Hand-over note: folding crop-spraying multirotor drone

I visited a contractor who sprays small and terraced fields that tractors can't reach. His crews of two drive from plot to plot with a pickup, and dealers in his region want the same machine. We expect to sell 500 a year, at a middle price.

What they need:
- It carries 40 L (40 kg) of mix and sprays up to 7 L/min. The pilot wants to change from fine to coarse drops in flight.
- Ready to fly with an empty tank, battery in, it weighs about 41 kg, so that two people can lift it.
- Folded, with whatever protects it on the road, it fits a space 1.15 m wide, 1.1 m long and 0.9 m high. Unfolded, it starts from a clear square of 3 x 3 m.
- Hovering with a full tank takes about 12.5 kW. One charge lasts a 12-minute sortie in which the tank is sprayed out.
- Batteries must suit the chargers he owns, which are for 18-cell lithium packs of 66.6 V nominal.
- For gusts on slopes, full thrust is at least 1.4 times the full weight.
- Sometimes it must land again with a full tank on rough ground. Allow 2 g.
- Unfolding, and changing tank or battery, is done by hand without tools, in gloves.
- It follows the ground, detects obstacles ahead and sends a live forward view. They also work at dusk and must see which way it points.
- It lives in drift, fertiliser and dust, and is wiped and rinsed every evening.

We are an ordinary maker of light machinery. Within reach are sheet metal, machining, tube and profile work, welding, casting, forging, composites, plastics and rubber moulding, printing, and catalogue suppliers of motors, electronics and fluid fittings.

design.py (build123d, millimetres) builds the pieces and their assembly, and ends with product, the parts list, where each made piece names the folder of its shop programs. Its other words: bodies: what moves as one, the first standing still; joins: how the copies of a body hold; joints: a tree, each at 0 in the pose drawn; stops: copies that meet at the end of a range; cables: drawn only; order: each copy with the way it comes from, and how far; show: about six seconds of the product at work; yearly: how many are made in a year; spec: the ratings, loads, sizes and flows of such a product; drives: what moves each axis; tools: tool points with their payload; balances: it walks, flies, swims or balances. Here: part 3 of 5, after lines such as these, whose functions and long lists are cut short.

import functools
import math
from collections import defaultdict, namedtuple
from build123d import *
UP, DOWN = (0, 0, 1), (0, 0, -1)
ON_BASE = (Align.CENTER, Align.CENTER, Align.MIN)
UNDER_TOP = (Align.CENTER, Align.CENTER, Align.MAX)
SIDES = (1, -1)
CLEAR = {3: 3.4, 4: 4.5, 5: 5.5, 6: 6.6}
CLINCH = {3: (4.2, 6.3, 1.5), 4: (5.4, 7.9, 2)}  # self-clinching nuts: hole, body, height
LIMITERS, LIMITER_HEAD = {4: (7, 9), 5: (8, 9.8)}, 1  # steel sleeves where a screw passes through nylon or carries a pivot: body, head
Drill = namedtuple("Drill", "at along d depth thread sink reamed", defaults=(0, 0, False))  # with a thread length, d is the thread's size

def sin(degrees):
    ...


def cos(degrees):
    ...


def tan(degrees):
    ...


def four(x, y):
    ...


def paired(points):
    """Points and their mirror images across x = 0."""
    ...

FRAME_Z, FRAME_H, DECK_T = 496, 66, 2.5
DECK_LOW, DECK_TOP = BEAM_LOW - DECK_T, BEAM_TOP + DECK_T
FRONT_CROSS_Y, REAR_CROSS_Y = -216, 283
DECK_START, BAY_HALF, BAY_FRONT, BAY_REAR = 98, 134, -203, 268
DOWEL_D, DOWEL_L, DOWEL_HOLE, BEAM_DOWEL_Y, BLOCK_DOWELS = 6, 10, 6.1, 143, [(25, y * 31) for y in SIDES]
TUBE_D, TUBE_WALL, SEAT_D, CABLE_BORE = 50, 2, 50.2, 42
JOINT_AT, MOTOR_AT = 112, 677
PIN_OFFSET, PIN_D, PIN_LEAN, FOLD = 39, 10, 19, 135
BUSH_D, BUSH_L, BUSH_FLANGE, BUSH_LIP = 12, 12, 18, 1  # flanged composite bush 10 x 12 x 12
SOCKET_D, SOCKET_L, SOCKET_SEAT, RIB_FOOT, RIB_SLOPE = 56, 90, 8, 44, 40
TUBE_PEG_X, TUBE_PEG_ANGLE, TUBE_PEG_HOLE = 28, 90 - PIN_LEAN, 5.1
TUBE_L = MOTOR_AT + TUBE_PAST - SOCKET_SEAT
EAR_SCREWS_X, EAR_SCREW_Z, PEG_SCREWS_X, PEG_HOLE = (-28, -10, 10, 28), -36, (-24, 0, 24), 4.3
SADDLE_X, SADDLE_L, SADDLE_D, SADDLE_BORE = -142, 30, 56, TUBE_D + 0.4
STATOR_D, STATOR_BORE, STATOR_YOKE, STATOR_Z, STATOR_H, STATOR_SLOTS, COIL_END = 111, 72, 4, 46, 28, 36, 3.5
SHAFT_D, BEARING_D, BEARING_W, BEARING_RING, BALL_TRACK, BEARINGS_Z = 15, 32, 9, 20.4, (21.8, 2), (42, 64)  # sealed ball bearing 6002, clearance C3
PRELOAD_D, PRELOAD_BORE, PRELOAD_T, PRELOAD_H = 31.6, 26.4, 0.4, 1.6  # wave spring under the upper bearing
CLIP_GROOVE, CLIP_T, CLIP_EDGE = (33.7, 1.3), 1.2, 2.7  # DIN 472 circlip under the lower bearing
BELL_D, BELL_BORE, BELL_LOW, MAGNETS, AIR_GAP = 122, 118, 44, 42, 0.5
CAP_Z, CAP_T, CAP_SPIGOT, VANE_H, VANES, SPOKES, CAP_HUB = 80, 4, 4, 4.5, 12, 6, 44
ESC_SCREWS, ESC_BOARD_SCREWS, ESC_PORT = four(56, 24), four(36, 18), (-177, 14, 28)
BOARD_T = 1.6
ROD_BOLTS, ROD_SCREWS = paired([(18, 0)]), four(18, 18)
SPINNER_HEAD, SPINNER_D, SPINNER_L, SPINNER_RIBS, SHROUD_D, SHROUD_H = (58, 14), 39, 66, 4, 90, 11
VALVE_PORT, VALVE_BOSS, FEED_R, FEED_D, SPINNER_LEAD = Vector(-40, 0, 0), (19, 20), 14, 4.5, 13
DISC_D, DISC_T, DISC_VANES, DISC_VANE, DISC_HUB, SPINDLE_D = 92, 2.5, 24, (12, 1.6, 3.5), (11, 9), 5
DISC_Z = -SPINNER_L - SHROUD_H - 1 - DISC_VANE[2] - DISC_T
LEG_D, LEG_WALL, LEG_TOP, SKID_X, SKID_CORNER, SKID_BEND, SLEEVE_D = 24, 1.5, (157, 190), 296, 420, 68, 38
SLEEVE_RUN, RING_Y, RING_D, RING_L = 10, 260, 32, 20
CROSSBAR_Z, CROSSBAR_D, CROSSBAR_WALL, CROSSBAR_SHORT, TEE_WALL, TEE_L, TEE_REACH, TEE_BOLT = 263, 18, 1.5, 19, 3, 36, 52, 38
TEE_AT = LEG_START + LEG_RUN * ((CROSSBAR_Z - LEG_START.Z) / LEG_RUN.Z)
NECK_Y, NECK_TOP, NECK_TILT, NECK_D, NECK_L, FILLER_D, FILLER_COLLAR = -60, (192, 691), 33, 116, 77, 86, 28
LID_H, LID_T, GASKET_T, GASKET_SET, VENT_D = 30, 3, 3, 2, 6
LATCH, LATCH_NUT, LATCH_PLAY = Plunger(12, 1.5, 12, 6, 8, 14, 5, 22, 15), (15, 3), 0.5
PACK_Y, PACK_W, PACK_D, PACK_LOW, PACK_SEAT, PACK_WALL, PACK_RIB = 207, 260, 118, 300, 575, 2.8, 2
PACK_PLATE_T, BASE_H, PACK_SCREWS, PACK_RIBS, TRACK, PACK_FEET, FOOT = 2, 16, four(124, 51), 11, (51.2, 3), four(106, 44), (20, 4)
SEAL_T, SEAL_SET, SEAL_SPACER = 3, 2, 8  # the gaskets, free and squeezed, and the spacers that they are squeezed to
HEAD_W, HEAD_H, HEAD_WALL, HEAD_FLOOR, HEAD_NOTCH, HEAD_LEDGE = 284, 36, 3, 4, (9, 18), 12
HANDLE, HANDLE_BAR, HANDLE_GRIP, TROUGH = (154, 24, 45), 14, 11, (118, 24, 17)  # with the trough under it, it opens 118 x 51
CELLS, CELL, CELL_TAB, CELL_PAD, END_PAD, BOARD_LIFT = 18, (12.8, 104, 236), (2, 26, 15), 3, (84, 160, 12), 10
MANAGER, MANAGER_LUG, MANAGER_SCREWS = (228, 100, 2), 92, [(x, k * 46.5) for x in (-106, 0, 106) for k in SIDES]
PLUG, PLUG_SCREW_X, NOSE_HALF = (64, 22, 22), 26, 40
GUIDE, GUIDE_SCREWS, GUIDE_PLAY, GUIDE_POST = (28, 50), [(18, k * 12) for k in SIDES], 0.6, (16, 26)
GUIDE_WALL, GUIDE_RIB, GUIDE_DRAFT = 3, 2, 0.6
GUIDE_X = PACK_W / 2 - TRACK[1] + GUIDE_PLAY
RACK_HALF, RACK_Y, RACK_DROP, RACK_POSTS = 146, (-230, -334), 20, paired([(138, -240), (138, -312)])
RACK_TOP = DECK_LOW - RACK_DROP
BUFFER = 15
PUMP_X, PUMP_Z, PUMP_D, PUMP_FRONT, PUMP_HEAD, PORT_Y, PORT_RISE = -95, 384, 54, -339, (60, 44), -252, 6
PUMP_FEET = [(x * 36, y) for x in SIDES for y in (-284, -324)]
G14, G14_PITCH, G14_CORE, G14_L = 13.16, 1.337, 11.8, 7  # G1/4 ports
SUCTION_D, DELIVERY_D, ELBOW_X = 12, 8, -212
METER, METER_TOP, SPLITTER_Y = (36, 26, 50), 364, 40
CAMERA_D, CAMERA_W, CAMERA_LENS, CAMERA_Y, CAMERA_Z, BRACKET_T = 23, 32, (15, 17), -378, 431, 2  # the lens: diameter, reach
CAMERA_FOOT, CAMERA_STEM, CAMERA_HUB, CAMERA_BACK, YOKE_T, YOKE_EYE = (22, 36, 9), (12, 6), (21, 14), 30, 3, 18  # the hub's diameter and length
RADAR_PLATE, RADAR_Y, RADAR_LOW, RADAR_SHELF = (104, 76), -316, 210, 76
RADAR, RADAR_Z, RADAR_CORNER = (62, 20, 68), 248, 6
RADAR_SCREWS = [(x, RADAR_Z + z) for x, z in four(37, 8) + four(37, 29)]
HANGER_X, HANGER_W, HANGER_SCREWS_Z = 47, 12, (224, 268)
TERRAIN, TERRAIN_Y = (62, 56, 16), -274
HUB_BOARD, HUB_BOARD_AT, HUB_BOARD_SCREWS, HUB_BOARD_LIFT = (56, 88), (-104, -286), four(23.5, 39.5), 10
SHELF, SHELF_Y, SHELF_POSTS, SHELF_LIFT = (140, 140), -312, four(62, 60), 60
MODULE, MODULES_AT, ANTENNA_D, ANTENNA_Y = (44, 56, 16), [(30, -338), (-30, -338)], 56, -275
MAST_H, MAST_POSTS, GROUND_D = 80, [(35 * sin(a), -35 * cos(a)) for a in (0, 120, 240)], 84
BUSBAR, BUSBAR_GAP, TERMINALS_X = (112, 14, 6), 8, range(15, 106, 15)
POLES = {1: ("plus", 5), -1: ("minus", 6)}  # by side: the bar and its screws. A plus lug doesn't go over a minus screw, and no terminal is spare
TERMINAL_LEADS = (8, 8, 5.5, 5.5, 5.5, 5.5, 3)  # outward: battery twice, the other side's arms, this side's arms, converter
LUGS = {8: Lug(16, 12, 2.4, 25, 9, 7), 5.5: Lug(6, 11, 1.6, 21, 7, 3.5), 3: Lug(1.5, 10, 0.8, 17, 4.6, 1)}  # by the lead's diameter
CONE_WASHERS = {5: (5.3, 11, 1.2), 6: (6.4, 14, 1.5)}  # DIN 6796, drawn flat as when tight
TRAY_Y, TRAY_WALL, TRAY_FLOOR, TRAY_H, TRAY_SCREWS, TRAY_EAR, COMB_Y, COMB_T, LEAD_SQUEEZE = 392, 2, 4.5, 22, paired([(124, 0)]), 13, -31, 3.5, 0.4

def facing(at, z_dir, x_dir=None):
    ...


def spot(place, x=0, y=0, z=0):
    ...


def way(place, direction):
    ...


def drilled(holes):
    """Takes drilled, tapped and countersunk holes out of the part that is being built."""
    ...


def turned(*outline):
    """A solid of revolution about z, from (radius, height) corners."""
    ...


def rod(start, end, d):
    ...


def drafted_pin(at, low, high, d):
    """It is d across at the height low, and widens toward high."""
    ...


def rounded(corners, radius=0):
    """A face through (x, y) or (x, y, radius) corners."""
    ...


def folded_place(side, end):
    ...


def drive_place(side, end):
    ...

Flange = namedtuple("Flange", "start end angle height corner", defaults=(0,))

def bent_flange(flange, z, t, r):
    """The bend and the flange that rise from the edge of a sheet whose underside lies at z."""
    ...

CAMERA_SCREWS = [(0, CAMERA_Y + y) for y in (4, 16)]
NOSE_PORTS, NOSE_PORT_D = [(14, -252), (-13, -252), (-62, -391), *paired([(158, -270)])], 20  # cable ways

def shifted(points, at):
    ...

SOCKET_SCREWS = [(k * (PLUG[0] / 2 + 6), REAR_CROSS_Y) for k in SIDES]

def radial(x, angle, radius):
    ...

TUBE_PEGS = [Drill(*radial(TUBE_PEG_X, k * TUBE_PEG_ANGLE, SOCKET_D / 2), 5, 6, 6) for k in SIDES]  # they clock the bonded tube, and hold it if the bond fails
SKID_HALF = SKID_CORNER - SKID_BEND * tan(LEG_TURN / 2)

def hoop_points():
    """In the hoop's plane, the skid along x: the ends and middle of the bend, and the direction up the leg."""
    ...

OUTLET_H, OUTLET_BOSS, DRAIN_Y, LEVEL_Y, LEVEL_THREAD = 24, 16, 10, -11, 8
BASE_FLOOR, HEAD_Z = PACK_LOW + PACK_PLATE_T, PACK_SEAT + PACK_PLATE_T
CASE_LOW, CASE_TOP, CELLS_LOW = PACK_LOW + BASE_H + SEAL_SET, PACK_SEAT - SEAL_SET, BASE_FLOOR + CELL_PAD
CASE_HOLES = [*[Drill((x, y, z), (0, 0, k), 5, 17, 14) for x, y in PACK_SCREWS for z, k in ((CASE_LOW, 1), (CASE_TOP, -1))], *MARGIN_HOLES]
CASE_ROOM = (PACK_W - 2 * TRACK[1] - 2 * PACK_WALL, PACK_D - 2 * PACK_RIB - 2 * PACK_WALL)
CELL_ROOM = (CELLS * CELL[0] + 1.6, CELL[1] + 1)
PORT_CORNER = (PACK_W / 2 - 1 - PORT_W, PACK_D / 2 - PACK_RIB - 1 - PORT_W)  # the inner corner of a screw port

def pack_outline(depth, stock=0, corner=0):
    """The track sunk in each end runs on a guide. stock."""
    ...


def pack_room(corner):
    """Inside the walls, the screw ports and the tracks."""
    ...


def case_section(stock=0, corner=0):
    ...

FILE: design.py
def make_battery_case():
    """Both tracks are milled to size, with sharp corners, so that every pack has the same play in every aircraft."""
    with BuildPart() as case:
        extrude(Plane.XY.offset(CASE_LOW) * case_section(), CASE_TOP - CASE_LOW)
        drilled(CASE_HOLES)
    return case.part


def base_flat(hole):
    """Its tracks are roomier than the case's, and lead it onto the guides."""
    with BuildSketch() as flat:
        add(pack_outline(PACK_D, -0.6, 2.1))
        with Locations(*PACK_SCREWS):
            Circle(hole / 2, mode=Mode.SUBTRACT)
    return flat.sketch


def make_battery_base():
    """A cup whose rim is the beam between the screws: under the cells at full thrust it gives 0.15 mm, of the gasket's 1 mm."""
    with BuildPart() as base:
        extrude(base_flat(CLEAR[5]), BASE_H)
        extrude(Pos(0, 0, PACK_PLATE_T) * pack_room(4.2), BASE_H, mode=Mode.SUBTRACT)
    return base.part


def make_case_gasket():
    """Closed-cell EPDM sponge, one at each end of the case; the upper one also holds the cell frame down."""
    with BuildPart() as seal:
        with BuildSketch():
            add(base_flat(SEAL_SPACER + 0.2))
            RectangleRounded(*CELL_ROOM, 1, mode=Mode.SUBTRACT)
        extrude(amount=SEAL_T)
    return seal.part


def frame_outline(wall=0):
    """0.3 mm inside the case, clear of its screw ports."""
    x, y, port_x, port_y = (size - 0.3 - wall for size in (CASE_ROOM[0] / 2, CASE_ROOM[1] / 2, *PORT_CORNER))
    end = [(port_x, -y, 1), (port_x, -port_y), (x, -port_y, 1)]
    return rounded(paired([*end, *[(x, -y, *r) for x, y, *r in reversed(end)]]))


def make_cell_frame():
    """Lies on the cells' shoulders and fits the case. The management board is screwed to it, so that the tabs carry no weight."""
    height, wall = CASE_TOP - CELLS_LOW - CELL[2], 2.8
    with BuildPart() as frame:
        extrude(frame_outline(), height, taper=0.6)
        extrude(Pos(0, 0, wall) * frame_outline(wall), height, taper=-0.6, mode=Mode.SUBTRACT)
        with BuildSketch(Plane.XY.offset(BOARD_LIFT)):
            Rectangle(2 * PORT_CORNER[0] + 1, PACK_D)
        extrude(amount=height, taper=-1, mode=Mode.SUBTRACT)
        add([drafted_pin(at, BOARD_LIFT, 1, 6.4) for at in MANAGER_SCREWS])
        with BuildSketch():
            RectangleRounded(CELL_ROOM[0], 85, 1)
        extrude(amount=wall, taper=-1, mode=Mode.SUBTRACT)
        add([rod((x, y, 2), (x, y, BOARD_LIFT), 2.4) for x, y in MANAGER_SCREWS], mode=Mode.SUBTRACT)
    return frame.part


def make_cell_pad():
    with BuildPart() as pad:
        with BuildSketch():
            RectangleRounded(CELLS * CELL[0], CELL[1], 3)
        extrude(amount=CELL_PAD)
    return pad.part


def make_end_pad():
    with BuildPart() as pad:
        with BuildSketch():
            RectangleRounded(*END_PAD[:2], 3)
        extrude(amount=END_PAD[2])
    return pad.part


PLUG_Y, BUTTON_X, BUTTON_D = REAR_CROSS_Y - PACK_Y, 100, 16
BREATHER_D = 12  # opposite the button
HANDLE_SCREWS = [(k * (HANDLE[0] - HANDLE_BAR) / 2, 0) for k in SIDES]
PLUG_SCREWS = [(k * PLUG_SCREW_X, PLUG_Y) for k in SIDES]
HEAD_WELLS = [*[(p, 5, 9.4) for p in PACK_SCREWS], *[(p, 4, 7.8) for p in PLUG_SCREWS]]  # place, screw, width at the floor


def head_outline(wall=0):
    x, y, nose = HEAD_W / 2 - wall, PACK_D / 2 - wall, PLUG_Y + PLUG[1] / 2 + 3 - wall
    return rounded(paired([(x, -y, 8 - wall), (x, y, 8 - wall), (NOSE_HALF - wall, y, 4 + wall), (NOSE_HALF - wall, nose, 7 - wall)]))


def head_notches(wall=0):
    """A notch in each end, where a latch drops over its ledge, and the trough for the hand, which drains to the front."""
    x, y = HEAD_NOTCH[0] + wall, HEAD_NOTCH[1] / 2 + wall
    notch = rounded(paired([(x, -y), (x, y)]), 2 + wall)
    trough = rounded(paired([(TROUGH[0] / 2 + wall, -PACK_D), (TROUGH[0] / 2 + wall, TROUGH[1] + wall)]), 8 + wall)
    floors = [*[Pos(k * HEAD_W / 2, 0, HEAD_LEDGE - wall) * notch for k in SIDES], Pos(0, 0, HEAD_H - TROUGH[2] - wall) * trough]
    return [Solid.extrude_taper(floor, (0, 0, HEAD_H), -1) for floor in floors]


def head_body():
    with BuildPart() as head:
        extrude(head_outline(), HEAD_H, taper=1)
        fillet(head.edges().group_by(Axis.Z)[-1], HEAD_WALL)
        add([*head_notches(), *[drafted_pin(at, HEAD_FLOOR, HEAD_H, d) for at, _, d in HEAD_WELLS]], mode=Mode.SUBTRACT)
        add([drafted_pin(at, 0, HEAD_FLOOR, CLEAR[size]) for at, size, _ in HEAD_WELLS], mode=Mode.SUBTRACT)
        holes = [((BUTTON_X, 0), BUTTON_D + 0.3), ((-BUTTON_X, 0), BREATHER_D + 0.3), *[(p, CLEAR[6]) for p in HANDLE_SCREWS]]
        add([drafted_pin(at, HEAD_H - HEAD_WALL, HEAD_H, d) for at, d in holes], mode=Mode.SUBTRACT)
    return head.part


def head_room():
    with BuildPart() as room:
        extrude(head_outline(HEAD_WALL), HEAD_H - HEAD_WALL, taper=1)
        add([*head_notches(HEAD_WALL), *[drafted_pin(at, 0, HEAD_H, d + 4.6) for at, _, d in HEAD_WELLS]], mode=Mode.SUBTRACT)
        with BuildSketch(Plane.XY.offset(HEAD_H - HEAD_WALL)):  # a rib beside each of the handle's screws carries its pull to the walls
            with GridLocations(HANDLE[0] + 4, 1, 2, 1):
                Rectangle(2.2, PACK_D)
        extrude(amount=-12, taper=1, mode=Mode.SUBTRACT)
    return room.part


def make_battery_head():
    with BuildPart() as head:
        add(head_body())
        add(head_room(), mode=Mode.SUBTRACT)
    return head.part


def make_head_floor():
    """Bonded under the head all round, it closes the shoulders and the nose. It rests on the guides and carries the plug."""
    with BuildPart() as floor:
        with BuildSketch():
            add(head_outline())
            RectangleRounded(CELL_ROOM[0] - 8, CELL_ROOM[1] - 10, 8, mode=Mode.SUBTRACT)
            with Locations((0, PLUG_Y)):
                RectangleRounded(38, 14, 4, mode=Mode.SUBTRACT)
            for at, size, _ in HEAD_WELLS:
                with Locations(at):
                    Circle(CLEAR[size] / 2, mode=Mode.SUBTRACT)
        extrude(amount=PACK_PLATE_T)
    return floor.part


GUIDE_LATCH = facing((GUIDE[0], 0, HEAD_Z + HEAD_LEDGE + LATCH_PLAY + LATCH.pin / 2 - DECK_TOP), (1, 0, 0), UP)
GUIDE_SEAT = PACK_SEAT - DECK_TOP - (HEAD_W / 2 - GUIDE_X) * tan(GUIDE_DRAFT)
GUIDE_LOW, GUIDE_TOP, GUIDE_TONGUE = DECK_LOW - DECK_TOP - 4, GUIDE_LATCH.position.Z + 15, BAY_HALF - GUIDE_X - 0.3

def guide_body():
    """The outside, drafted from the face x = 0 to the back; the post is a channel that is open toward the battery."""
    half, post, lead_in = GUIDE[1] / 2, GUIDE_POST[1] / 2, GUIDE_SEAT - 6
    with BuildPart() as body:
        with BuildSketch(Plane.YZ):
            add(rounded(paired([(half, GUIDE_LOW, 3), (half, lead_in), (half - 2, GUIDE_SEAT), (post, GUIDE_SEAT, 1.5), (post, GUIDE_TOP, 6)])))
        extrude(amount=GUIDE[0], taper=-GUIDE_DRAFT)
        with BuildSketch(Plane.XZ):
            Polygon((0, GUIDE_LOW - 1), (GUIDE_TONGUE, GUIDE_LOW - 1), (GUIDE_TONGUE, 0), (GUIDE[0], 0), (GUIDE[0], GUIDE_TOP + 1), (GUIDE_POST[0], GUIDE_TOP + 1),
                    (GUIDE_POST[0], GUIDE_SEAT + 4), (2.5, GUIDE_SEAT + 4), (0, lead_in), align=None)
        extrude(amount=GUIDE[1], both=True, mode=Mode.INTERSECT)
        with BuildSketch(Plane.YZ):
            add(rounded(paired([(post + 3, GUIDE_SEAT), (post + 3, GUIDE_TOP)])))
        extrude(amount=GUIDE_POST[0], taper=GUIDE_DRAFT, mode=Mode.SUBTRACT)
        with BuildSketch(Plane.YZ.offset(GUIDE_POST[0])):
            floor = GUIDE_SEAT + GUIDE_POST[0] * tan(GUIDE_DRAFT)
            add(rounded(paired([(post - GUIDE_WALL + 0.4, floor, 0), (post - GUIDE_WALL + 0.4, GUIDE_TOP - GUIDE_WALL + 0.4, 3)])))
        extrude(amount=GUIDE[0] - GUIDE_POST[0] - GUIDE_WALL, taper=GUIDE_DRAFT, mode=Mode.SUBTRACT)
    return body.part


def guide_pockets():
    """Cored from the back: two cells in the body, where the nuts stand, six in the tongue, and the latch's hole."""
    inner, outer, rows = GUIDE_RIB / 2, GUIDE[1] / 2 - GUIDE_WALL + 0.3, 3
    pitch, pockets = -GUIDE_LOW / rows, [rod(spot(GUIDE_LATCH, z=-GUIDE_WALL), spot(GUIDE_LATCH), LATCH.d + 0.4)]
    spans = [(GUIDE[0], GUIDE_WALL, GUIDE_SEAT - GUIDE_WALL), *[(GUIDE_TONGUE, GUIDE_LOW + k * pitch + GUIDE_WALL, GUIDE_LOW + (k + 1) * pitch + 0.5 - (k == rows - 1) * GUIDE_WALL)
                                                                for k in range(rows)]]
    for back, low, high in spans:
        for k in SIDES:
            cell = rounded([(k * inner, low), (k * outer, low), (k * outer, high), (k * inner, high)], 2)
            pockets.append(Solid.extrude_taper(-(Plane.YZ.offset(back) * cell), (GUIDE_WALL - back, 0, 0), GUIDE_DRAFT))
    return pockets


GUIDE_HOLES = [rod((x, y, 0), (x, y, GUIDE_WALL + 1), CLEAR[4]) for x, y in GUIDE_SCREWS]


def make_battery_guide():
    """The battery's track slides down the face x = 0, which runs on past both decks. The head rests on the step, and the post carries its latch."""
    with BuildPart() as guide:
        add(guide_body())
        add(guide_pockets(), mode=Mode.SUBTRACT)
        add(GUIDE_HOLES, mode=Mode.SUBTRACT)
    return guide.part


BUSBAR_X, BUSBAR_TOP = (BUSBAR_GAP + BUSBAR[0]) / 2, TRAY_FLOOR + BUSBAR[2]
BAR_ROOM = (BUSBAR[0] + 0.6, BUSBAR[1] + 0.6)
LID_SCREWS = paired([(x, COMB_Y) for x in (0, 52.5, 97.5)])
COMB_WAYS = paired([(x, d, BUSBAR_TOP + LUGS[d].barrel / 2) for x, d in zip(TERMINALS_X, TERMINAL_LEADS)])  # place, lead, height of its middle


def busbar_holes(side):
    return [Drill((x - BUSBAR_X, 0, BUSBAR[2]), DOWN, POLES[side][1], BUSBAR[2] + 2, BUSBAR[2] + 2) for x in TERMINALS_X]


def busbar(side):
    with BuildPart() as bar:
        with BuildSketch():
            RectangleRounded(*BUSBAR[:2], 2)
        extrude(amount=BUSBAR[2])
        drilled(busbar_holes(side))
    return bar.part


def make_plus_busbar():
    return busbar(1)


def make_minus_busbar():
    return busbar(-1)


def tray_outline():
    x = BUSBAR_X + BAR_ROOM[0] / 2 + TRAY_WALL
    return rounded(paired([(x, COMB_Y - COMB_T / 2), (x, BAR_ROOM[1] / 2 + TRAY_WALL)]), 2 + TRAY_WALL)


TRAY_PINS = [*[drafted_pin(at, TRAY_EAR, 0, 3.3) for at in TRAY_SCREWS], *[drafted_pin(at, TRAY_H - 10 - TRAY_WALL, 0, 2.6) for at in LID_SCREWS]]  # cored from below


def make_busbar_tray():
    """The bars lie end to end in it, either side of a double wall. Their leads leave through a comb."""
    front, back = COMB_Y + COMB_T / 2, BAR_ROOM[1] / 2
    with BuildPart() as tray:
        extrude(tray_outline(), TRAY_H, taper=0.6)
        with BuildSketch():
            Rectangle(2 * TRAY_SCREWS[0][0], 3)
        extrude(amount=TRAY_EAR - 2, taper=0.6)
        for width, low, high, z in ((BAR_ROOM[0], -back, back, TRAY_FLOOR), (BAR_ROOM[0], front, back, BUSBAR_TOP - 0.3),  # for the bar, and for the lugs
                                    (BAR_ROOM[0], front, -back - TRAY_WALL, TRAY_WALL), (BUSBAR[0] - 4, -5, 5, TRAY_WALL)):  # under the barrels, and under the screws
            with BuildSketch(Plane.XY.offset(z)):
                with Locations(*paired([(BUSBAR_X, (low + high) / 2)])):
                    RectangleRounded(width, high - low, 2)
            extrude(amount=TRAY_H, taper=-0.6, mode=Mode.SUBTRACT)
        with BuildSketch(Plane.XY.offset(TRAY_WALL)):
            with Locations((0, (front + 1.5 + back) / 2)):
                RectangleRounded(BUSBAR_GAP - 2 * TRAY_WALL - 1, back - front - 1.5, 1)
        extrude(amount=TRAY_H, taper=-0.6, mode=Mode.SUBTRACT)
        add([*[drafted_pin(at, TRAY_EAR, 0, 8.4) for at in TRAY_SCREWS], *[drafted_pin(at, TRAY_H, 0, 6) for at in LID_SCREWS]])
        with BuildSketch(Plane.XZ.offset(-COMB_Y)):
            for x, d, z in COMB_WAYS:
                with Locations((x, z)):
                    Circle(d / 2)
                    Polygon(*paired([(d / 2, 0), (d / 2 + TRAY_H * tan(1), TRAY_H)]), align=None)
        extrude(amount=COMB_T / 2 + 0.5, both=True, mode=Mode.SUBTRACT)
        add([*TRAY_PINS, *[drafted_pin(at, TRAY_H - 10, TRAY_H, 2.3) for at in LID_SCREWS]], mode=Mode.SUBTRACT)
    return tray.part


def make_busbar_lid():
    """Leaves no live metal bare. Its fingers clamp each lead in the comb, and its pads hold the bars down by their ends."""
    with BuildPart() as lid:
        with BuildSketch(Plane.XY.offset(TRAY_H)):
            add(tray_outline())
            with Locations(*LID_SCREWS):
                Circle(3.5)
                Circle(CLEAR[3] / 2, mode=Mode.SUBTRACT)
        extrude(amount=TRAY_WALL)
        for x, d, z in COMB_WAYS:
            with BuildSketch(Plane.XY.offset(TRAY_H)):
                with Locations((x, COMB_Y + 0.2)):
                    Rectangle(d - 0.4, COMB_T - 0.4)
            extrude(amount=z + d / 2 - LEAD_SQUEEZE - TRAY_H, taper=1)
        with BuildSketch(Plane.XY.offset(TRAY_H)):
            with Locations(*paired([(BUSBAR_X + k * (BUSBAR[0] / 2 - 2), 0) for k in SIDES])):
                Rectangle(2.4, 10)
        extrude(amount=BUSBAR_TOP - TRAY_H, taper=1)
    return lid.part


# ---------------------------------------------------------------- brackets and boards

def make_pump_rack():
    with BuildPart() as rack:
        with BuildSketch():
            with Locations((0, sum(RACK_Y) / 2)):
                RectangleRounded(2 * RACK_HALF, RACK_Y[0] - RACK_Y[1], 8)
                with Locations((42, 0)):
                    RectangleRounded(160, 72, 12, mode=Mode.SUBTRACT)
                with Locations((PUMP_X, 0)):
                    RectangleRounded(50, 72, 12, mode=Mode.SUBTRACT)
            with Locations(*RACK_POSTS, *shifted(PUMP_FEET, (PUMP_X, 0))):
                Circle(CLEAR[4] / 2, mode=Mode.SUBTRACT)
        extrude(amount=DECK_T)
    return rack.part


MODULE_SCREWS = four(17, 23)[::3]
MODULE_PLACES = [Pos(x, y) * Rot(0, 0, math.copysign(90, -x)) for x, y in MODULES_AT]  # their sockets look outward
ANTENNA_SCREWS = [(k * 18, 0) for k in SIDES]


def make_radio_shelf():
    with BuildPart() as shelf:
        with BuildSketch():
            RectangleRounded(*SHELF, 8)
            with Locations(*SHELF_POSTS, *shifted(MAST_POSTS, (0, ANTENNA_Y - SHELF_Y))):
                Circle(CLEAR[4] / 2, mode=Mode.SUBTRACT)
            with Locations(*[spot(Pos(0, -SHELF_Y) * place, *at) for place in MODULE_PLACES for at in MODULE_SCREWS]):
                Circle(CLEAR[3] / 2, mode=Mode.SUBTRACT)
            with Locations((0, 26)):
                with GridLocations(42, 1, 3, 1):
                    RectangleRounded(36, 36, 8, mode=Mode.SUBTRACT)
        extrude(amount=BRACKET_T)
    return shelf.part


def make_ground_plate():
    """Lifts the GNSS antenna to the top of the canopy's ridge, where the tank hides the least sky."""
    with BuildPart() as plate:
        with BuildSketch():
            Circle(GROUND_D / 2)
            Circle(6, mode=Mode.SUBTRACT)  # for the antenna's lead
            for points, size in ((MAST_POSTS, 4), (ANTENNA_SCREWS, 3)):
                with Locations(*points):
                    Circle(CLEAR[size] / 2, mode=Mode.SUBTRACT)
        extrude(amount=BRACKET_T)
    return plate.part


def make_hub_board():
    with BuildPart() as board:
        with BuildSketch():
            Rectangle(*HUB_BOARD)
            with Locations(*HUB_BOARD_SCREWS):
                Circle(1.6, mode=Mode.SUBTRACT)
        extrude(amount=BOARD_T)
    return board.part


RADAR_BEND_Y = RADAR_Y + BRACKET_T
RADAR_FLANGE = Flange(Vector(-RADAR_PLATE[0] / 2, RADAR_BEND_Y), Vector(RADAR_PLATE[0] / 2, RADAR_BEND_Y), 90, RADAR_PLATE[1], RADAR_CORNER)
TERRAIN_SCREWS = shifted(four(26, 23), (0, TERRAIN_Y))
RADAR_HOLES = [*[Drill((x, RADAR_Y - BRACKET_T, z), (0, 1, 0), CLINCH[3][0], BRACKET_T + 1) for x, z in RADAR_SCREWS],
               *[Drill((k * HANGER_X, RADAR_Y - BRACKET_T, z), (0, 1, 0), CLEAR[3], BRACKET_T + 1) for k in SIDES for z in HANGER_SCREWS_Z]]


def radar_flat():
    half = RADAR_PLATE[0] / 2
    with BuildSketch() as flat:
        add(rounded([(half, RADAR_BEND_Y), (half - 14, RADAR_Y + RADAR_SHELF, 6), (14 - half, RADAR_Y + RADAR_SHELF, 6), (-half, RADAR_BEND_Y)]))
        with Locations((0, TERRAIN_Y)):  # the terrain radar looks down through this
            RectangleRounded(42, 46, 5, mode=Mode.SUBTRACT)
        with Locations(*TERRAIN_SCREWS):
            Circle(CLEAR[3] / 2, mode=Mode.SUBTRACT)
    return flat.sketch


def make_radar_bracket():
    with BuildPart() as bracket:
        extrude(Plane.XY.offset(RADAR_LOW) * radar_flat(), BRACKET_T)
        add(bent_flange(RADAR_FLANGE, RADAR_LOW, BRACKET_T, BRACKET_T))
        drilled(RADAR_HOLES)
    return bracket.part


HANGER_REACH, HANGER_EAR = -RADAR_Y - TEE_AT.Y, CROSSBAR_D / 2 + 8


def make_radar_hanger():
    """A slit collar on the crossbar, which runs along z; the bracket lies on its -x face."""
    with BuildPart() as hanger:
        with BuildSketch():
            Circle(CROSSBAR_D / 2 + 4)
            foot = HANGER_SCREWS_Z[0] - CROSSBAR_Z - 6
            add(rounded([(0, -13), (0, 13), (-HANGER_REACH, 14, 1), (-HANGER_REACH, foot, 1), (13 - HANGER_REACH, foot, 4)]))
            with Locations((HANGER_EAR - 2, 0)):
                RectangleRounded(14, 10, 2)
            Circle(CROSSBAR_D / 2, mode=Mode.SUBTRACT)
            Rectangle(30, 1.5, align=(Align.MIN, Align.CENTER), mode=Mode.SUBTRACT)
        extrude(amount=HANGER_W / 2, both=True)
        add([rod((HANGER_EAR, -5, 0), (HANGER_EAR, 5, 0), CLEAR[4]),
             *[rod((-HANGER_REACH, z - CROSSBAR_Z, 0), (11 - HANGER_REACH, z - CROSSBAR_Z, 0), 2.4) for z in HANGER_SCREWS_Z]], mode=Mode.SUBTRACT)
    return hanger.part


def make_camera_bracket():
    """A foot under the chin, a stem, and a hub with a yoke. The origin is the camera's axis; its two screws draw the yoke's cheeks onto it at the tilt that is set."""
    top, outer, front = DECK_LOW - CAMERA_Z, CAMERA_W / 2 + YOKE_T, CAMERA_BACK - CAMERA_HUB[1]
    with BuildPart() as bracket:
        with BuildSketch(Plane.XY.offset(top)):
            with Locations((0, CAMERA_BACK + 2 - CAMERA_FOOT[1] / 2)):
                RectangleRounded(*CAMERA_FOOT[:2], 3)
        extrude(amount=-CAMERA_FOOT[2])
        with BuildSketch():
            with Locations((0, CAMERA_BACK - 1 - CAMERA_STEM[1] / 2)):
                RectangleRounded(*CAMERA_STEM, 2)
        extrude(amount=top)
        add(rod((0, front, 0), (0, CAMERA_BACK, 0), CAMERA_HUB[0]))
        with BuildSketch():
            add(rounded(paired([(outer, 0), (outer, front + 1, 7)])))
            add(rounded(paired([(CAMERA_W / 2, 0), (CAMERA_W / 2, front + 1 - YOKE_T, 4)])), mode=Mode.SUBTRACT)
        extrude(amount=5, both=True)
        add([rod((k * CAMERA_W / 2, 0, 0), (k * outer, 0, 0), YOKE_EYE) for k in SIDES])
        add([rod((-outer, 0, 0), (outer, 0, 0), CLEAR[3]), *[rod((x, y - CAMERA_Y, top), (x, y - CAMERA_Y, top - CAMERA_FOOT[2] + 1), 2.4) for x, y in CAMERA_SCREWS]],
            mode=Mode.SUBTRACT)
    return bracket.part


# ---------------------------------------------------------------- bought parts, to their catalogue sizes

HEADS = {"ISO4762": {3: (5.5, 3), 4: (7, 4), 5: (8.5, 5), 6: (10, 6)}, "ISO7380": {3: (5.7, 1.65), 4: (7.6, 2.2), 5: (9.5, 2.75), 6: (10.5, 3.3)},
         "ISO10642": {5: (11.2, 3.1)}, "TAPPING": {2.9: (5.5, 2.4), 3.5: (6.6, 2.9), 4.2: (8, 3.5)}}
NUTS = {3: (5.5, 2.4, 4), 4: (7, 3.2, 5), 5: (8, 4.7, 6.2), 6: (10, 5.2, 7), 8: (13, 6.8, 9.2)}  # across flats, hexagon's height, height


def make_screw(standard, d, length):
    (head, k), r = HEADS[standard][d], d / 2
    top = 0 if standard == "ISO10642" else k
    crown = {"ISO4762": [(head / 2, 0), (head / 2, 0.9 * k), (0.45 * head, k)], "ISO10642": [(head / 2, 0)]}.get(standard,
            [(head / 2, 0), (head / 2, 0.2 * k), (0.42 * head, 0.6 * k), (0.24 * head, k)])
    tip = [(0.1 * d, -length), (r, 0.8 * d - length)] if standard == "TAPPING" else [(0.38 * d, -length), (r, 0.12 * d - length)]
    with BuildPart() as screw:
        add(turned((0, -length), *tip, (r, top - k), *crown, (0, top)))
        with BuildSketch(Plane.XY.offset(top)):
            RegularPolygon((0.4 if standard == "ISO4762" else 0.3) * d, 6, major_radius=False)
        extrude(amount=-0.55 * k, mode=Mode.SUBTRACT)
    return screw.part


def make_nut(d):
    flats, hexagon, height = NUTS[d]
    with BuildPart() as nut:
        with BuildSketch():
            RegularPolygon(flats / 2, 6, major_radius=False)
        extrude(amount=hexagon)
        Cylinder(0.46 * flats, height, align=ON_BASE)
        Hole(d / 2)
    return nut.part


def make_clinch_nut(d):
    hole, body, height = CLINCH[d]
    with BuildPart() as nut:
        add(turned((d / 2, -0.9), (hole / 2, -0.9), (hole / 2, 0), (body / 2, 0), (body / 2, height), (d / 2, height)))
    return nut.part


def make_limiter(d, length):
    """z = 0 is its head's underside."""
    bore, (body, head) = d / 2 + 0.15, LIMITERS[d]
    with BuildPart() as sleeve:
        add(turned((bore, -length), (body / 2, -length), (body / 2, 0), (head / 2, 0), (head / 2, LIMITER_HEAD), (bore, LIMITER_HEAD)))
    return sleeve.part


def make_o_ring(bore, cord):
    with BuildPart() as ring:
        Torus((bore + cord) / 2, cord / 2)
    return ring.part


def make_plunger_body(unit):
    """z = 0 is the hexagon's seat."""
    with BuildPart() as body:
        Cylinder(unit.d / 2, unit.thread, align=UNDER_TOP)
        chamfer(body.edges().group_by(Axis.Z)[0], 0.6 * unit.pitch)
        with BuildSketch():
            RegularPolygon(unit.flats / 2, 6, major_radius=False)
        extrude(amount=unit.hexagon)
        Hole(unit.pin / 2 + 0.03)
    return body.part


def make_plunger_pin(unit):
    """Drawn with the pin out. Its bevel looks toward +x."""
    tip, low, r, pin = -unit.thread - unit.travel, unit.hexagon + 0.3, unit.knob / 2, unit.pin / 2
    with BuildPart() as plunger:
        add(turned((0, tip), (pin - 0.5, tip), (pin, tip + 0.5), (pin, low), (0.65 * r, low), (0.65 * r, low + 0.3 * unit.height), (r, low + 0.55 * unit.height),
                   (r, low + 0.85 * unit.height), (0.75 * r, low + unit.height), (0, low + unit.height)))
        extrude(Plane.XZ * rounded([(1 - pin, tip), (pin, tip), (pin, tip + unit.travel - 1)]), pin, both=True, mode=Mode.SUBTRACT)
    return plunger.part


def make_dowel():
    with BuildPart() as dowel:
        Cylinder(DOWEL_D / 2, DOWEL_L, align=ON_BASE)
        chamfer(dowel.edges().filter_by(GeomType.CIRCLE), 0.6)
    return dowel.part


def make_ring(bore, d, height):
    with BuildPart() as ring:
        Cylinder(d / 2, height, align=ON_BASE)
        Hole(bore / 2)
    return ring.part


def make_bearing_ring(inner):
    """The row of balls, by which one ring holds the other, is drawn as a low rib in a groove."""
    play = 0 if inner else 0.06
    with BuildPart() as ring:
        add(make_ring(SHAFT_D, BEARING_RING, BEARING_W) if inner else make_ring(BEARING_RING + 0.6, BEARING_D, BEARING_W))
        with Locations((0, 0, (BEARING_W - BALL_TRACK[1] - play) / 2)):
            add(make_ring(SHAFT_D, BALL_TRACK[0] + play, BALL_TRACK[1] + play), mode=Mode.ADD if inner else Mode.SUBTRACT)
    return ring.part


def make_preload_spring():
    """Three waves, at their working height."""
    rise = (PRELOAD_H - PRELOAD_T) / 2
    rims = [Edge.make_spline([(d / 2 * cos(a), d / 2 * sin(a), rise + rise * cos(3 * a)) for a in range(0, 360, 10)], periodic=True) for d in (PRELOAD_BORE, PRELOAD_D)]
    with BuildPart() as spring:
        extrude(Face.make_surface_from_curves(*rims), PRELOAD_T, dir=UP)
    return spring.part


def make_circlip():
    """As it sits in its groove; the gap looks toward +x."""
    r, gap, lug, back, eye = CLIP_GROOVE[0] / 2, 6.6, 5.4, 3.2, 2.5
    with BuildPart() as clip:
        with BuildSketch():
            Circle(r)
            with Locations((0.2 * back, 0)):
                Circle(r - 0.8 * back, mode=Mode.SUBTRACT)
            with Locations((r - lug - 1, 0)):
                Rectangle(lug + 1, gap + 4 * eye, align=(Align.MIN, Align.CENTER))
            Circle(r, mode=Mode.INTERSECT)
            Rectangle(r, gap, align=(Align.MIN, Align.CENTER), mode=Mode.SUBTRACT)
            with Locations(*[(r - lug + eye / 2, k * (gap / 2 + eye)) for k in SIDES]):
                Circle(eye / 2, mode=Mode.SUBTRACT)
        extrude(amount=CLIP_T)
    return clip.part


def make_shoulder_screw(d, length, thread, reach, head, k):
    """ISO 7379; the shoulder's end lies on z = 0."""
    with BuildPart() as screw:
        add(turned((0, -reach), (thread / 2 - 0.5, -reach), (thread / 2, 0.5 - reach), (thread / 2, 0), (d / 2 - 0.02, 0), (d / 2 - 0.02, length), (head / 2, length),
                   (head / 2, length + k - 0.5), (head / 2 - 0.5, length + k), (0, length + k)))
        with BuildSketch(Plane.XY.offset(length + k)):
            RegularPolygon(d / 4, 6, major_radius=False)
        extrude(amount=-0.6 * k, mode=Mode.SUBTRACT)
    return screw.part


def make_standoff(d, flats, length):
    with BuildPart() as post:
        with BuildSketch():
            RegularPolygon(flats / 2, 6, major_radius=False)
        extrude(amount=length)
        Hole(d / 2)
    return post.part


def make_hinge_bush():
    """Sold oversize; it takes its size from an H7 housing."""
    with BuildPart() as bush:
        bore, seat = PIN_D / 2 + 0.01, BUSH_D / 2 + 0.02
        add(turned((bore, BUSH_LIP), (BUSH_FLANGE / 2, BUSH_LIP), (BUSH_FLANGE / 2, 0), (seat, 0), (seat, BUSH_LIP - BUSH_L), (bore, BUSH_LIP - BUSH_L)))
    return bush.part


GROMMETS, GROMMET_LIP = {12: (8, 16), 20: (15, 25), 25: (19, 31)}, 2  # by hole: bore, flange


def make_deck_grommet():
    (bore, flange), low = GROMMETS[NOSE_PORT_D], -DECK_T
    with BuildPart() as grommet:
        add(turned((bore / 2, GROMMET_LIP), (flange / 2, GROMMET_LIP), (flange / 2, 0), (NOSE_PORT_D / 2, 0), (NOSE_PORT_D / 2, low), (flange / 2, low),
                   (flange / 2, low - GROMMET_LIP),
                   (bore / 2, low - GROMMET_LIP)))
    return grommet.part


def make_tube_grommet(hole):
    """As it sits in the arm tube, whose axis runs along x."""
    bore, flange = GROMMETS[hole]
    with BuildPart() as grommet:
        for lip in (GROMMET_LIP, 0):
            with BuildSketch(Plane.YZ):
                Circle(TUBE_D / 2 + lip)
                Circle(TUBE_D / 2 - TUBE_WALL - lip, mode=Mode.SUBTRACT)
            wall = extrude(amount=flange, both=True, mode=Mode.PRIVATE)
            if lip:
                add(wall & rod((0, 0, 0), (0, 0, TUBE_D), flange))
            else:
                add(wall - rod((0, 0, 0), (0, 0, TUBE_D), hole), mode=Mode.SUBTRACT)
        add(rod((0, 0, 0), (0, 0, TUBE_D), bore), mode=Mode.SUBTRACT)
    return grommet.part


def make_buffer():  # the rubber and its two tapped steel plates are drawn as one piece
    with BuildPart() as buffer:
        Cylinder(BUFFER / 2, BUFFER, align=ON_BASE)
        add([rod((0, 0, 0), (0, 0, 4), 4), rod((0, 0, BUFFER), (0, 0, BUFFER - 4), 4)], mode=Mode.SUBTRACT)
    return buffer.part


TUBE_PORT, NOZZLE_PORT = (MOTOR_AT + ESC_PORT[0], 25), (MOTOR_AT - 70, 12)


def tube_peg_holes():
    """For the socket's pegs: each of the four arms finds its own pair, which sets its motor upright."""
    ways = [way((drive_place(side, end).inverse() * folded_place(side, end)), peg.along) for side, end in four(1, 1) for peg in TUBE_PEGS]
    return [Drill(*radial(TUBE_PEG_X, a, TUBE_D / 2), TUBE_PEG_HOLE, 2 * TUBE_WALL) for a in sorted({round(math.degrees(math.atan2(-w.Z, -w.Y))) for w in ways})]


def make_arm_tube():
    with BuildPart() as tube:
        with BuildSketch(Plane.YZ.offset(SOCKET_SEAT)):
            Circle(TUBE_D / 2)
            Circle(TUBE_D / 2 - TUBE_WALL, mode=Mode.SUBTRACT)
        extrude(amount=TUBE_L)
        add([rod((TUBE_PORT[0], 0, 0), (TUBE_PORT[0], 0, TUBE_D), TUBE_PORT[1]), rod((NOZZLE_PORT[0], 0, 0), (NOZZLE_PORT[0], 0, -TUBE_D), NOZZLE_PORT[1]),
             *[rod((MOTOR_AT + x, -TUBE_D, 0), (MOTOR_AT + x, TUBE_D, 0), PEG_HOLE) for x in (*PEG_SCREWS_X, SADDLE_X)]], mode=Mode.SUBTRACT)
        drilled(tube_peg_holes())
    return tube.part


def make_stator():
    with BuildPart() as stator:
        with BuildSketch(Plane.XY.offset(STATOR_Z)):
            Circle(STATOR_BORE / 2 + STATOR_YOKE)
            with PolarLocations(STATOR_D / 2 - 0.2, STATOR_SLOTS):
                Rectangle(17, 3.6, align=(Align.MAX, Align.CENTER))
                Rectangle(1.6, 7.6, align=(Align.MAX, Align.CENTER))
            Circle(STATOR_BORE / 2, mode=Mode.SUBTRACT)
        extrude(amount=STATOR_H)
        with Locations((0, 0, STATOR_Z + STATOR_H / 2)):
            with PolarLocations(STATOR_D / 2 - 8.5, STATOR_SLOTS):
                Box(12, 6.4, STATOR_H + 2 * COIL_END)  # the coils
    return stator.part


def make_magnet_ring():
    with BuildPart() as ring:
        add(turned((BELL_BORE / 2, BELL_LOW), (BELL_D / 2, BELL_LOW), (BELL_D / 2, CAP_Z), (BELL_BORE / 2, CAP_Z)))
        with Locations((0, 0, STATOR_Z + STATOR_H / 2)):
            with PolarLocations(STATOR_D / 2 + AIR_GAP, MAGNETS):
                Box(3.2, 7, STATOR_H, align=(Align.MIN, Align.CENTER, Align.CENTER))
    return ring.part


ESC_BOARD = (82, 44, 4)


def make_speed_controller():
    """A metal-cored board: transistors in three rows, capacitors lying at the supply end."""
    with BuildPart() as esc:
        Box(*ESC_BOARD, align=ON_BASE)
        with Locations(*ESC_BOARD_SCREWS):
            Hole(CLEAR[3] / 2)
        with Locations((12, 0, ESC_BOARD[2])):
            with GridLocations(12, 12, 3, 3):
                Box(10, 10, 2.5, align=ON_BASE)
        add([rod((-32, y, ESC_BOARD[2] + 6), (-8, y, ESC_BOARD[2] + 6), 12.5) for y in (-13, 0, 13)])
    return esc.part


SPINNER_HOLES = [Drill((x, y, 0), DOWN, 3, 9, 7) for x, y in ROD_SCREWS]


def make_spinner_case():
    """Head, ribbed motor and the shroud over the disc; z = 0 is the head's face. The liquid runs from the port down inside the motor's wall."""
    (head, neck), r, (boss, depth), rim = SPINNER_HEAD, SPINNER_D / 2, VALVE_BOSS, SPINNER_L + SHROUD_H
    elbow = VALVE_PORT + Vector(0, 0, -G14_L - 4)
    with BuildPart() as case:
        add(turned((0, 0), (head / 2, 0), (head / 2, 3 - neck), (head / 2 - 3, -neck), (r, -neck - 2), (r, -SPINNER_L), (SHROUD_D / 2 - 4, 4 - rim), (SHROUD_D / 2, 1 - rim),
                   (SHROUD_D / 2, -rim), (SHROUD_D / 2 - 4, -rim), (r - 2, -SPINNER_L - 3), (0, -SPINNER_L - 3)))
        with PolarLocations(r, SPINNER_RIBS, 180 / SPINNER_RIBS):  # over the tie screws, which end in lugs
            with Locations((0, 0, -neck)):
                Cylinder(2.5, SPINNER_L - neck - 10, align=UNDER_TOP)
            with Locations((0, 0, 4 - SPINNER_L)):
                Cylinder(4.5, 8, align=ON_BASE)
        with BuildSketch():
            with Locations((VALVE_PORT.X + 6, 0)):
                SlotCenterToCenter(12, boss)
        extrude(amount=-depth + 4)
        add([rod((0, 0, -8), (0, 0, 8 - SPINNER_L), 15), rod((0, 0, -2), (0, 0, -rim), 8.1), rod(VALVE_PORT, VALVE_PORT - Vector(0, 0, G14_L + 2), G14),
             rod(VALVE_PORT, elbow - Vector(0, 0, 3), 7), rod(elbow, (FEED_D / 2 + 0.5 - FEED_R, 0, elbow.Z), FEED_D + 0.5),
             rod((-FEED_R, 0, elbow.Z), (-FEED_R, 0, -rim), FEED_D)], mode=Mode.SUBTRACT)
        drilled(SPINNER_HOLES)
    return case.part


def make_spinner_rotor():
    with BuildPart() as rotor:
        hub = DISC_Z + DISC_HUB[1]
        add(turned((0, -2.1), (4, -2.1), (4, -8.1), (7, -8.1), (7, 8.1 - SPINNER_L), (4, 8.1 - SPINNER_L), (4, hub), (SPINDLE_D / 2 - 0.05, hub),
                   (SPINDLE_D / 2 - 0.05, DISC_Z), (2, DISC_Z), (2, DISC_Z - 6), (0, DISC_Z - 6)))
        with Locations((SPINDLE_D / 2 - 0.5, 0, DISC_Z)):
            Box(1, SPINDLE_D, DISC_HUB[1], align=(Align.MIN, Align.CENTER, Align.MIN), mode=Mode.SUBTRACT)
    return rotor.part


PUMP_FOOT = RACK_TOP - DECK_T - BUFFER - PUMP_Z
PUMP_HEAD_Y = (PORT_Y - PUMP_HEAD[1] / 2, PORT_Y + PUMP_HEAD[1] / 2)
PUMP_HALF = PUMP_HEAD[0] / 2


def make_pump_case():
    """The motor's axis runs along y, at the aircraft's own stations."""
    with BuildPart() as case:
        with BuildSketch(Plane.XZ.offset(-PUMP_HEAD_Y[1])):
            RectangleRounded(PUMP_HEAD[0], PUMP_HEAD[0], 12)
        extrude(amount=PUMP_HEAD[1])
        add(rod((0, PUMP_FRONT, 0), (0, PUMP_HEAD_Y[0], 0), PUMP_D))
        with BuildSketch(Plane.XZ.offset(-PUMP_FRONT - 6)):
            with PolarLocations(PUMP_D / 2, 6, 90):
                Circle(3.5)
        extrude(amount=6)
        add([rod((-PUMP_HALF - 1.5, PUMP_HEAD_Y[0] + 5, z), (PUMP_HALF + 1.5, PUMP_HEAD_Y[0] + 5, z), 6) for z in (-12, 12)])  # heads of the screws that hold the pump head
        with Locations((0, sum(y for _, y in PUMP_FEET) / 4, PUMP_FOOT)):
            Box(84, 54, 3, align=UNDER_TOP)
            Box(24, 50, PUMP_FOOT - PUMP_D / 2 + 4, align=UNDER_TOP)
        add([*[rod((x, y, PUMP_FOOT), (x, y, PUMP_FOOT - 3), CLEAR[4]) for x, y in PUMP_FEET], rod((-PUMP_HALF, PORT_Y, PORT_RISE), (PUMP_HALF, PORT_Y, PORT_RISE), 8.5),
             *[rod((k * PUMP_HALF, PORT_Y, PORT_RISE), (k * (PUMP_HALF - G14_L - 2), PORT_Y, PORT_RISE), G14) for k in SIDES],
             rod((0, PUMP_FRONT + 12, 0), (0, PUMP_HEAD_Y[0] - 8, 0), 27), rod((0, PUMP_FRONT + 4, 0), (0, PUMP_HEAD_Y[0], 0), 8.1),
             rod((0, PUMP_HEAD_Y[0], 0), (0, PUMP_HEAD_Y[0] + 10, 0), 26),
             rod((0, PUMP_HEAD_Y[0] + 5, 0), (0, PUMP_HEAD_Y[0] + 5, -PUMP_HALF), 2)], mode=Mode.SUBTRACT)
    return case.part


def make_pump_rotor():
    with BuildPart() as rotor:
        add([rod((0, PUMP_FRONT + 4.1, 0), (0, PUMP_HEAD_Y[0] + 2, 0), 8), rod((0, PUMP_FRONT + 12.1, 0), (0, PUMP_HEAD_Y[0] - 8.1, 0), 26)])
        add(rod((2, PUMP_HEAD_Y[0] + 1, 0), (2, PUMP_HEAD_Y[0] + 9, 0), 19))  # the eccentric that rocks the diaphragms
    return rotor.part


FITTING_L, FITTING_SEAT, ELBOW_RISE, ELBOW_REACH, ELBOW_SEAT, COLLAR_L = 22, 8, 26, 24, 8, 7


def make_straight_fitting():
    with BuildPart() as fitting:
        with BuildSketch():
            RegularPolygon(10, 6, major_radius=False)
        extrude(amount=6)
        add([rod((0, 0, -G14_L), (0, 0, 0), G14), rod((0, 0, 0), (0, 0, FITTING_L), 19.5)])
        add([rod((0, 0, -G14_L), (0, 0, FITTING_L), 8.5), rod((0, 0, FITTING_SEAT), (0, 0, FITTING_L), SUCTION_D),
             rod((0, 0, FITTING_L - 4), (0, 0, FITTING_L), SUCTION_D + 3)], mode=Mode.SUBTRACT)
    return fitting.part


def branch(at, along, d, reach=ELBOW_REACH):
    """One push-in branch of a fitting: its body, and its bores."""
    at, along = Vector(at), Vector(along)
    end = at + along * reach
    return rod(at, end, d + 7), [rod(at - along * 2, end, d - 3.5), rod(at + along * ELBOW_SEAT, end, d), rod(end - along * 4, end, d + 3)]


def make_stud_elbow():
    body, bores = branch((0, 0, ELBOW_RISE), (1, 0, 0), SUCTION_D)
    with BuildPart() as elbow:
        with BuildSketch():
            RegularPolygon(8.5, 6, major_radius=False)
        extrude(amount=6)
        add([rod((0, 0, -G14_L), (0, 0, 0), G14), rod((0, 0, 0), (0, 0, ELBOW_RISE), 15), body])
        with Locations((0, 0, ELBOW_RISE)):
            Box(20, 20, 20)
        add([rod((0, 0, -G14_L), (0, 0, ELBOW_RISE + 5), 9), *bores], mode=Mode.SUBTRACT)
    return elbow.part


COUPLING_RISE, COUPLING_MOUTH, COUPLING_L = 16, 26, 22


def make_outlet_valve():
    """The tank's half of the coupling, an elbow with a thumb latch. Its poppet shuts when the hose's half is drawn; the poppet is not drawn."""
    mouth = (COUPLING_MOUTH, 0, COUPLING_RISE)
    with BuildPart() as valve:
        with BuildSketch():
            RegularPolygon(8.5, 6, major_radius=False)
        extrude(amount=5)
        add([rod((0, 0, -G14_L), (0, 0, 0), G14), rod((0, 0, 0), (0, 0, COUPLING_RISE), 15), rod((-9, 0, COUPLING_RISE), mouth, 21)])
        with Locations((COUPLING_MOUTH - 6, 11, COUPLING_RISE)):
            Box(10, 4, 12)
        add([rod((0, 0, -G14_L), (0, 0, COUPLING_RISE), 9), rod((-4.5, 0, COUPLING_RISE), mouth, 9), rod((10, 0, COUPLING_RISE), mouth, 14)], mode=Mode.SUBTRACT)
    return valve.part


def make_hose_coupling():
    """The hose's half, along z from the valve's mouth."""
    with BuildPart() as coupling:
        add(turned((4.5, 10.5 - COUPLING_MOUTH), (6.95, 10.5 - COUPLING_MOUTH), (6.95, 0), (9.5, 0), (9.5, COUPLING_L), (SUCTION_D / 2 + 1.5, COUPLING_L),
                   (SUCTION_D / 2 + 1.5, COUPLING_L - 4), (SUCTION_D / 2, COUPLING_L - 4), (SUCTION_D / 2, FITTING_SEAT), (4.5, FITTING_SEAT)))
    return coupling.part


def make_union(branches, block):
    with BuildPart() as union:
        Box(*block)
        for body, bores in [branch(*b) for b in branches]:
            add(body)
        for body, bores in [branch(*b) for b in branches]:
            add(bores, mode=Mode.SUBTRACT)
    return union.part


def make_reducing_elbow():
    return make_union([((0, 0, 0), (1, 0, 0), SUCTION_D), ((0, 0, 0), (0, 1, 0), DELIVERY_D)], (20, 20, 20))


SPLITTER_BRANCHES = [((-16, 0, 0), (0, -1, 0)), ((-24, 0, 0), (0, 1, 0)), ((-8, 0, 0), (0, 1, 0))]


def make_splitter():
    """A Y fitting with a lug for its screw at x = 8."""
    with BuildPart() as splitter:
        with Locations((-16, 0, 0)):
            Box(33, 12, 16)
        with Locations((4, 0, 8)):
            Box(18, 12, 4, align=UNDER_TOP)
        for at, along in SPLITTER_BRANCHES:
            add(branch(at, along, DELIVERY_D)[0])
        for at, along in SPLITTER_BRANCHES:
            add(branch(at, along, DELIVERY_D)[1], mode=Mode.SUBTRACT)
        add([rod((-27, 0, 0), (-5, 0, 0), 5), rod((8, 0, 0), (8, 0, 8), CLEAR[4])], mode=Mode.SUBTRACT)
    return splitter.part


def make_collet(d):
    with BuildPart() as collet:
        add(turned((d / 2, -4), (d / 2 + 1.5, -4), (d / 2 + 1.5, 0), (d / 2 + 4, 0), (d / 2 + 4, COLLAR_L - 3), (d / 2 + 2, COLLAR_L - 2), (d / 2, COLLAR_L - 2)))
    return collet.part


VALVE_L = 28


def make_check_valve():
    with BuildPart() as valve:
        add(turned((2.5, -G14_L), (G14 / 2, -G14_L), (G14 / 2, 0), (8.5, 0), (8.5, VALVE_L), (5.5, VALVE_L), (5.5, VALVE_L - 4), (4, VALVE_L - 4), (4, VALVE_L - 14),
                   (2.5, VALVE_L - 14)))
    return valve.part


METER_INLET = -METER[2] - 9

def make_flow_meter():
    """z = 0 is its top face, with the outlet; the push-in inlet points down."""
    with BuildPart() as meter:
        with BuildSketch():
            RectangleRounded(*METER[:2], 5)
        extrude(amount=-METER[2])
        body, bores = branch((0, 0, METER_INLET + ELBOW_REACH), DOWN, SUCTION_D)
        add(body)
        for z in (-8, -32):
            with Locations((METER[0] / 2 + 3, 0, z)):
                Box(14, 3, 8)
            add(rod((METER[0] / 2 + 6, -2, z), (METER[0] / 2 + 6, 2, z), CLEAR[3]), mode=Mode.SUBTRACT)
        add([rod((0, 0, 0), (0, 0, METER_INLET), 8.5), rod((0, 0, 0), (0, 0, -G14_L - 2), G14), *bores[1:]], mode=Mode.SUBTRACT)
    return meter.part


def make_filler_screen():
    with BuildPart() as screen:
        r = FILLER_D / 2
        add(turned((r + 2.5, 0), (r + 2.5, 1.5), (r - 2, 1.5), (r - 10, -48), (0, -48), (0, -49), (r - 9, -49), (r - 0.5, 0)))
    return screen.part


def make_vent_valve():
    """A duckbill that lets air in as the tank empties; z = 0 is the cap's inner face."""
    r = VENT_D / 2
    with BuildPart() as valve:
        add(turned((2, LID_T + 1), (r + 1.5, LID_T + 1), (r + 1.5, LID_T), (r, LID_T), (r, 0), (r + 0.6, 0), (r - 0.4, -2), (r - 0.4, -9), (2, -9)))
    return valve.part


def make_strainer():
    with BuildPart() as strainer:
        add(turned((G14 / 2, -G14_L), (G14 / 2, 0), (9, 0), (9, 32), (0, 32), (0, 31), (8, 31), (8, 2), (4.5, 2), (4.5, -G14_L)))
        with Locations((0, 0, 17)):
            with PolarLocations(8.5, 8):
                Box(3, 1, 24, mode=Mode.SUBTRACT)
    return strainer.part


def make_float_switch():
    with BuildPart() as switch:
        socket = -OUTLET_BOSS - 8
        add(turned((0, socket), (3.2, socket), (3.2, -OUTLET_BOSS), (LEVEL_THREAD / 2, -OUTLET_BOSS), (LEVEL_THREAD / 2, 0), (7, 0), (7, 3), (3, 3), (3, 22), (9, 22), (9, 38),
                   (3, 38), (3, 52), (0, 52)))
    return switch.part


def make_corner_sleeve():
    bend, up = hoop_points()
    with BuildPart() as sleeve:
        with BuildLine() as path:
            Line(bend[0] - Vector(SLEEVE_RUN, 0), bend[0])
            ThreePointArc(*bend)
            Line(bend[2], bend[2] + up * SLEEVE_RUN)
        with BuildSketch(Plane.YZ.offset(SKID_HALF - SLEEVE_RUN)):
            Circle(SLEEVE_D / 2)
            Circle(LEG_D / 2 - 0.2, mode=Mode.SUBTRACT)
        sweep(path=path.line)
    return sleeve.part


HOSE_DROP = TUBE_D / 2 + 8


def make_hose_clip():
    with BuildPart() as clip:
        with BuildSketch(Plane.YZ):
            Circle(TUBE_D / 2 + 1.5)
            with Locations((0, -HOSE_DROP)):
                Circle(DELIVERY_D / 2 + 3)
                Circle(DELIVERY_D / 2 + 0.3, mode=Mode.SUBTRACT)
            Circle(TUBE_D / 2, mode=Mode.SUBTRACT)
        extrude(amount=4, both=True)
    return clip.part


CELLS_X, TABS_Y = [(k - (CELLS - 1) / 2) * CELL[0] for k in range(CELLS)], [k * CELL[1] / 4 for k in SIDES]


def make_cell():
    with BuildPart() as cell:
        Box(*CELL, align=ON_BASE)
        with Locations(*[(0, y, CELL[2]) for y in TABS_Y]):
            Box(*CELL_TAB, align=ON_BASE)
    return cell.part


def make_management_board():
    """Each tab comes up through a slot and lies against a copper link, to which it is welded from above. The first and the last lead to the lugs."""
    tab, width, link_h = CELL_TAB[0], CELL_TAB[1], CELL_TAB[2] - BOARD_LIFT - MANAGER[2]
    links = [(x + CELL[0] / 2, TABS_Y[k % 2]) for k, x in enumerate(CELLS_X[:-1])]
    with BuildPart() as board:
        Box(*MANAGER, align=ON_BASE)
        with Locations(*MANAGER_SCREWS):
            Hole(1.6)
        with Locations(*[(x, y) for x in CELLS_X for y in TABS_Y]):
            Box(tab + 1, width + 1, MANAGER[2], align=ON_BASE, mode=Mode.SUBTRACT)
        with Locations((0, 0, MANAGER[2])):
            with Locations(*links):
                Box(CELL[0] - tab, width, link_h, align=ON_BASE)
            with Locations(*paired([(CELLS_X[-1] - tab / 2 - 4, TABS_Y[1] + 3)])):
                Box(8, width + 6, link_h, align=ON_BASE)
            with GridLocations(16, 11, 8, 2):
                Box(10, 9, 3, align=ON_BASE)
            with Locations(*paired([(MANAGER_LUG, 0)])):
                Box(30, 18, 5, align=ON_BASE)
    return board.part


BLADES_X, SIGNAL_PINS = (-18, -12, -6, 6, 12, 18), [(0, y, 0) for y in (-4.5, -1.5, 1.5, 4.5)]  # CAN high and low, ground, and pack present
PLUG_HOLES = [Drill((k * PLUG_SCREW_X, 0, PLUG[2]), DOWN, 4, 12, 12) for k in SIDES]


def make_battery_plug():
    with BuildPart() as plug:
        Box(*PLUG, align=ON_BASE)
        with Locations(*[(x, 0, 0) for x in BLADES_X]):
            Box(2, 14, 15, align=ON_BASE, mode=Mode.SUBTRACT)
        with Locations(*SIGNAL_PINS):
            Cylinder(0.75, 9, align=ON_BASE, mode=Mode.SUBTRACT)
        drilled(PLUG_HOLES)
    return plug.part


SOCKET_H = PACK_SEAT - PLUG[2] - DECK_TOP - 0.5


def make_battery_socket():
    with BuildPart() as socket:
        Box(*PLUG[:2], SOCKET_H, align=ON_BASE)
        Box(PLUG[0] + 22, 14, 3, align=ON_BASE)
        with Locations(*[(x, 0, SOCKET_H) for x in BLADES_X]):
            Box(2, 12, 14, align=ON_BASE)
        with Locations((0, 0, SOCKET_H)):
            with Locations(*SIGNAL_PINS):
                Cylinder(0.75, 8, align=ON_BASE)
        with Locations(*[(x, 0) for x, _ in SOCKET_SCREWS]):
            Hole(CLEAR[4] / 2)
    return socket.part


HANDLE_HOLES = [Drill((x, y, 0), UP, 6, 14, 12) for x, y in HANDLE_SCREWS]


def make_handle():
    with BuildPart() as handle:
        with BuildSketch(Plane.XZ):
            RectangleRounded(HANDLE[0], 2 * HANDLE[2], 22)
            RectangleRounded(HANDLE[0] - 2 * HANDLE_BAR, 2 * (HANDLE[2] - HANDLE_GRIP), 11, mode=Mode.SUBTRACT)
            Rectangle(HANDLE[0], 2 * HANDLE[2], align=(Align.CENTER, Align.MAX), mode=Mode.SUBTRACT)
        extrude(amount=HANDLE[1] / 2, both=True)
        fillet([e for f in handle.faces().filter_by(Plane.XZ) for e in f.edges() if e.center().Z > 1], 3)
        drilled(HANDLE_HOLES)
    return handle.part


def make_button():
    with BuildPart() as button:
        add(turned((0, -20), (BUTTON_D / 2, -20), (BUTTON_D / 2, 0), (BUTTON_D / 2 + 1.5, 0), (BUTTON_D / 2 + 1.5, 1.5), (6, 1.5), (6, 2.5), (0, 2.5)))
    return button.part


def make_breather():
    r = BREATHER_D / 2
    with BuildPart() as vent:
        add(turned((3, -10), (r, -10), (r, 0), (r + 2.5, 0), (r + 2.5, 4), (r, 6), (0, 6), (0, 3), (3, 3)))
    return vent.part


def make_foot():
    with BuildPart() as foot:
        Cone(0.42 * FOOT[0], FOOT[0] / 2, FOOT[1], align=UNDER_TOP)
    return foot.part


def make_lug(lead, size):
    """Its hole is the origin, and its sleeved barrel points to -y."""
    lug, neck = LUGS[lead], -9
    with BuildPart() as part:
        with BuildSketch():
            Circle(lug.width / 2)
            Rectangle(lug.width, 2 - neck, align=(Align.CENTER, Align.MAX))
            Circle(CONE_WASHERS[size][0] / 2, mode=Mode.SUBTRACT)
        extrude(amount=lug.palm)
        add(rod((0, neck, lug.barrel / 2), (0, -lug.reach, lug.barrel / 2), lug.barrel - 0.2))
    return part.part
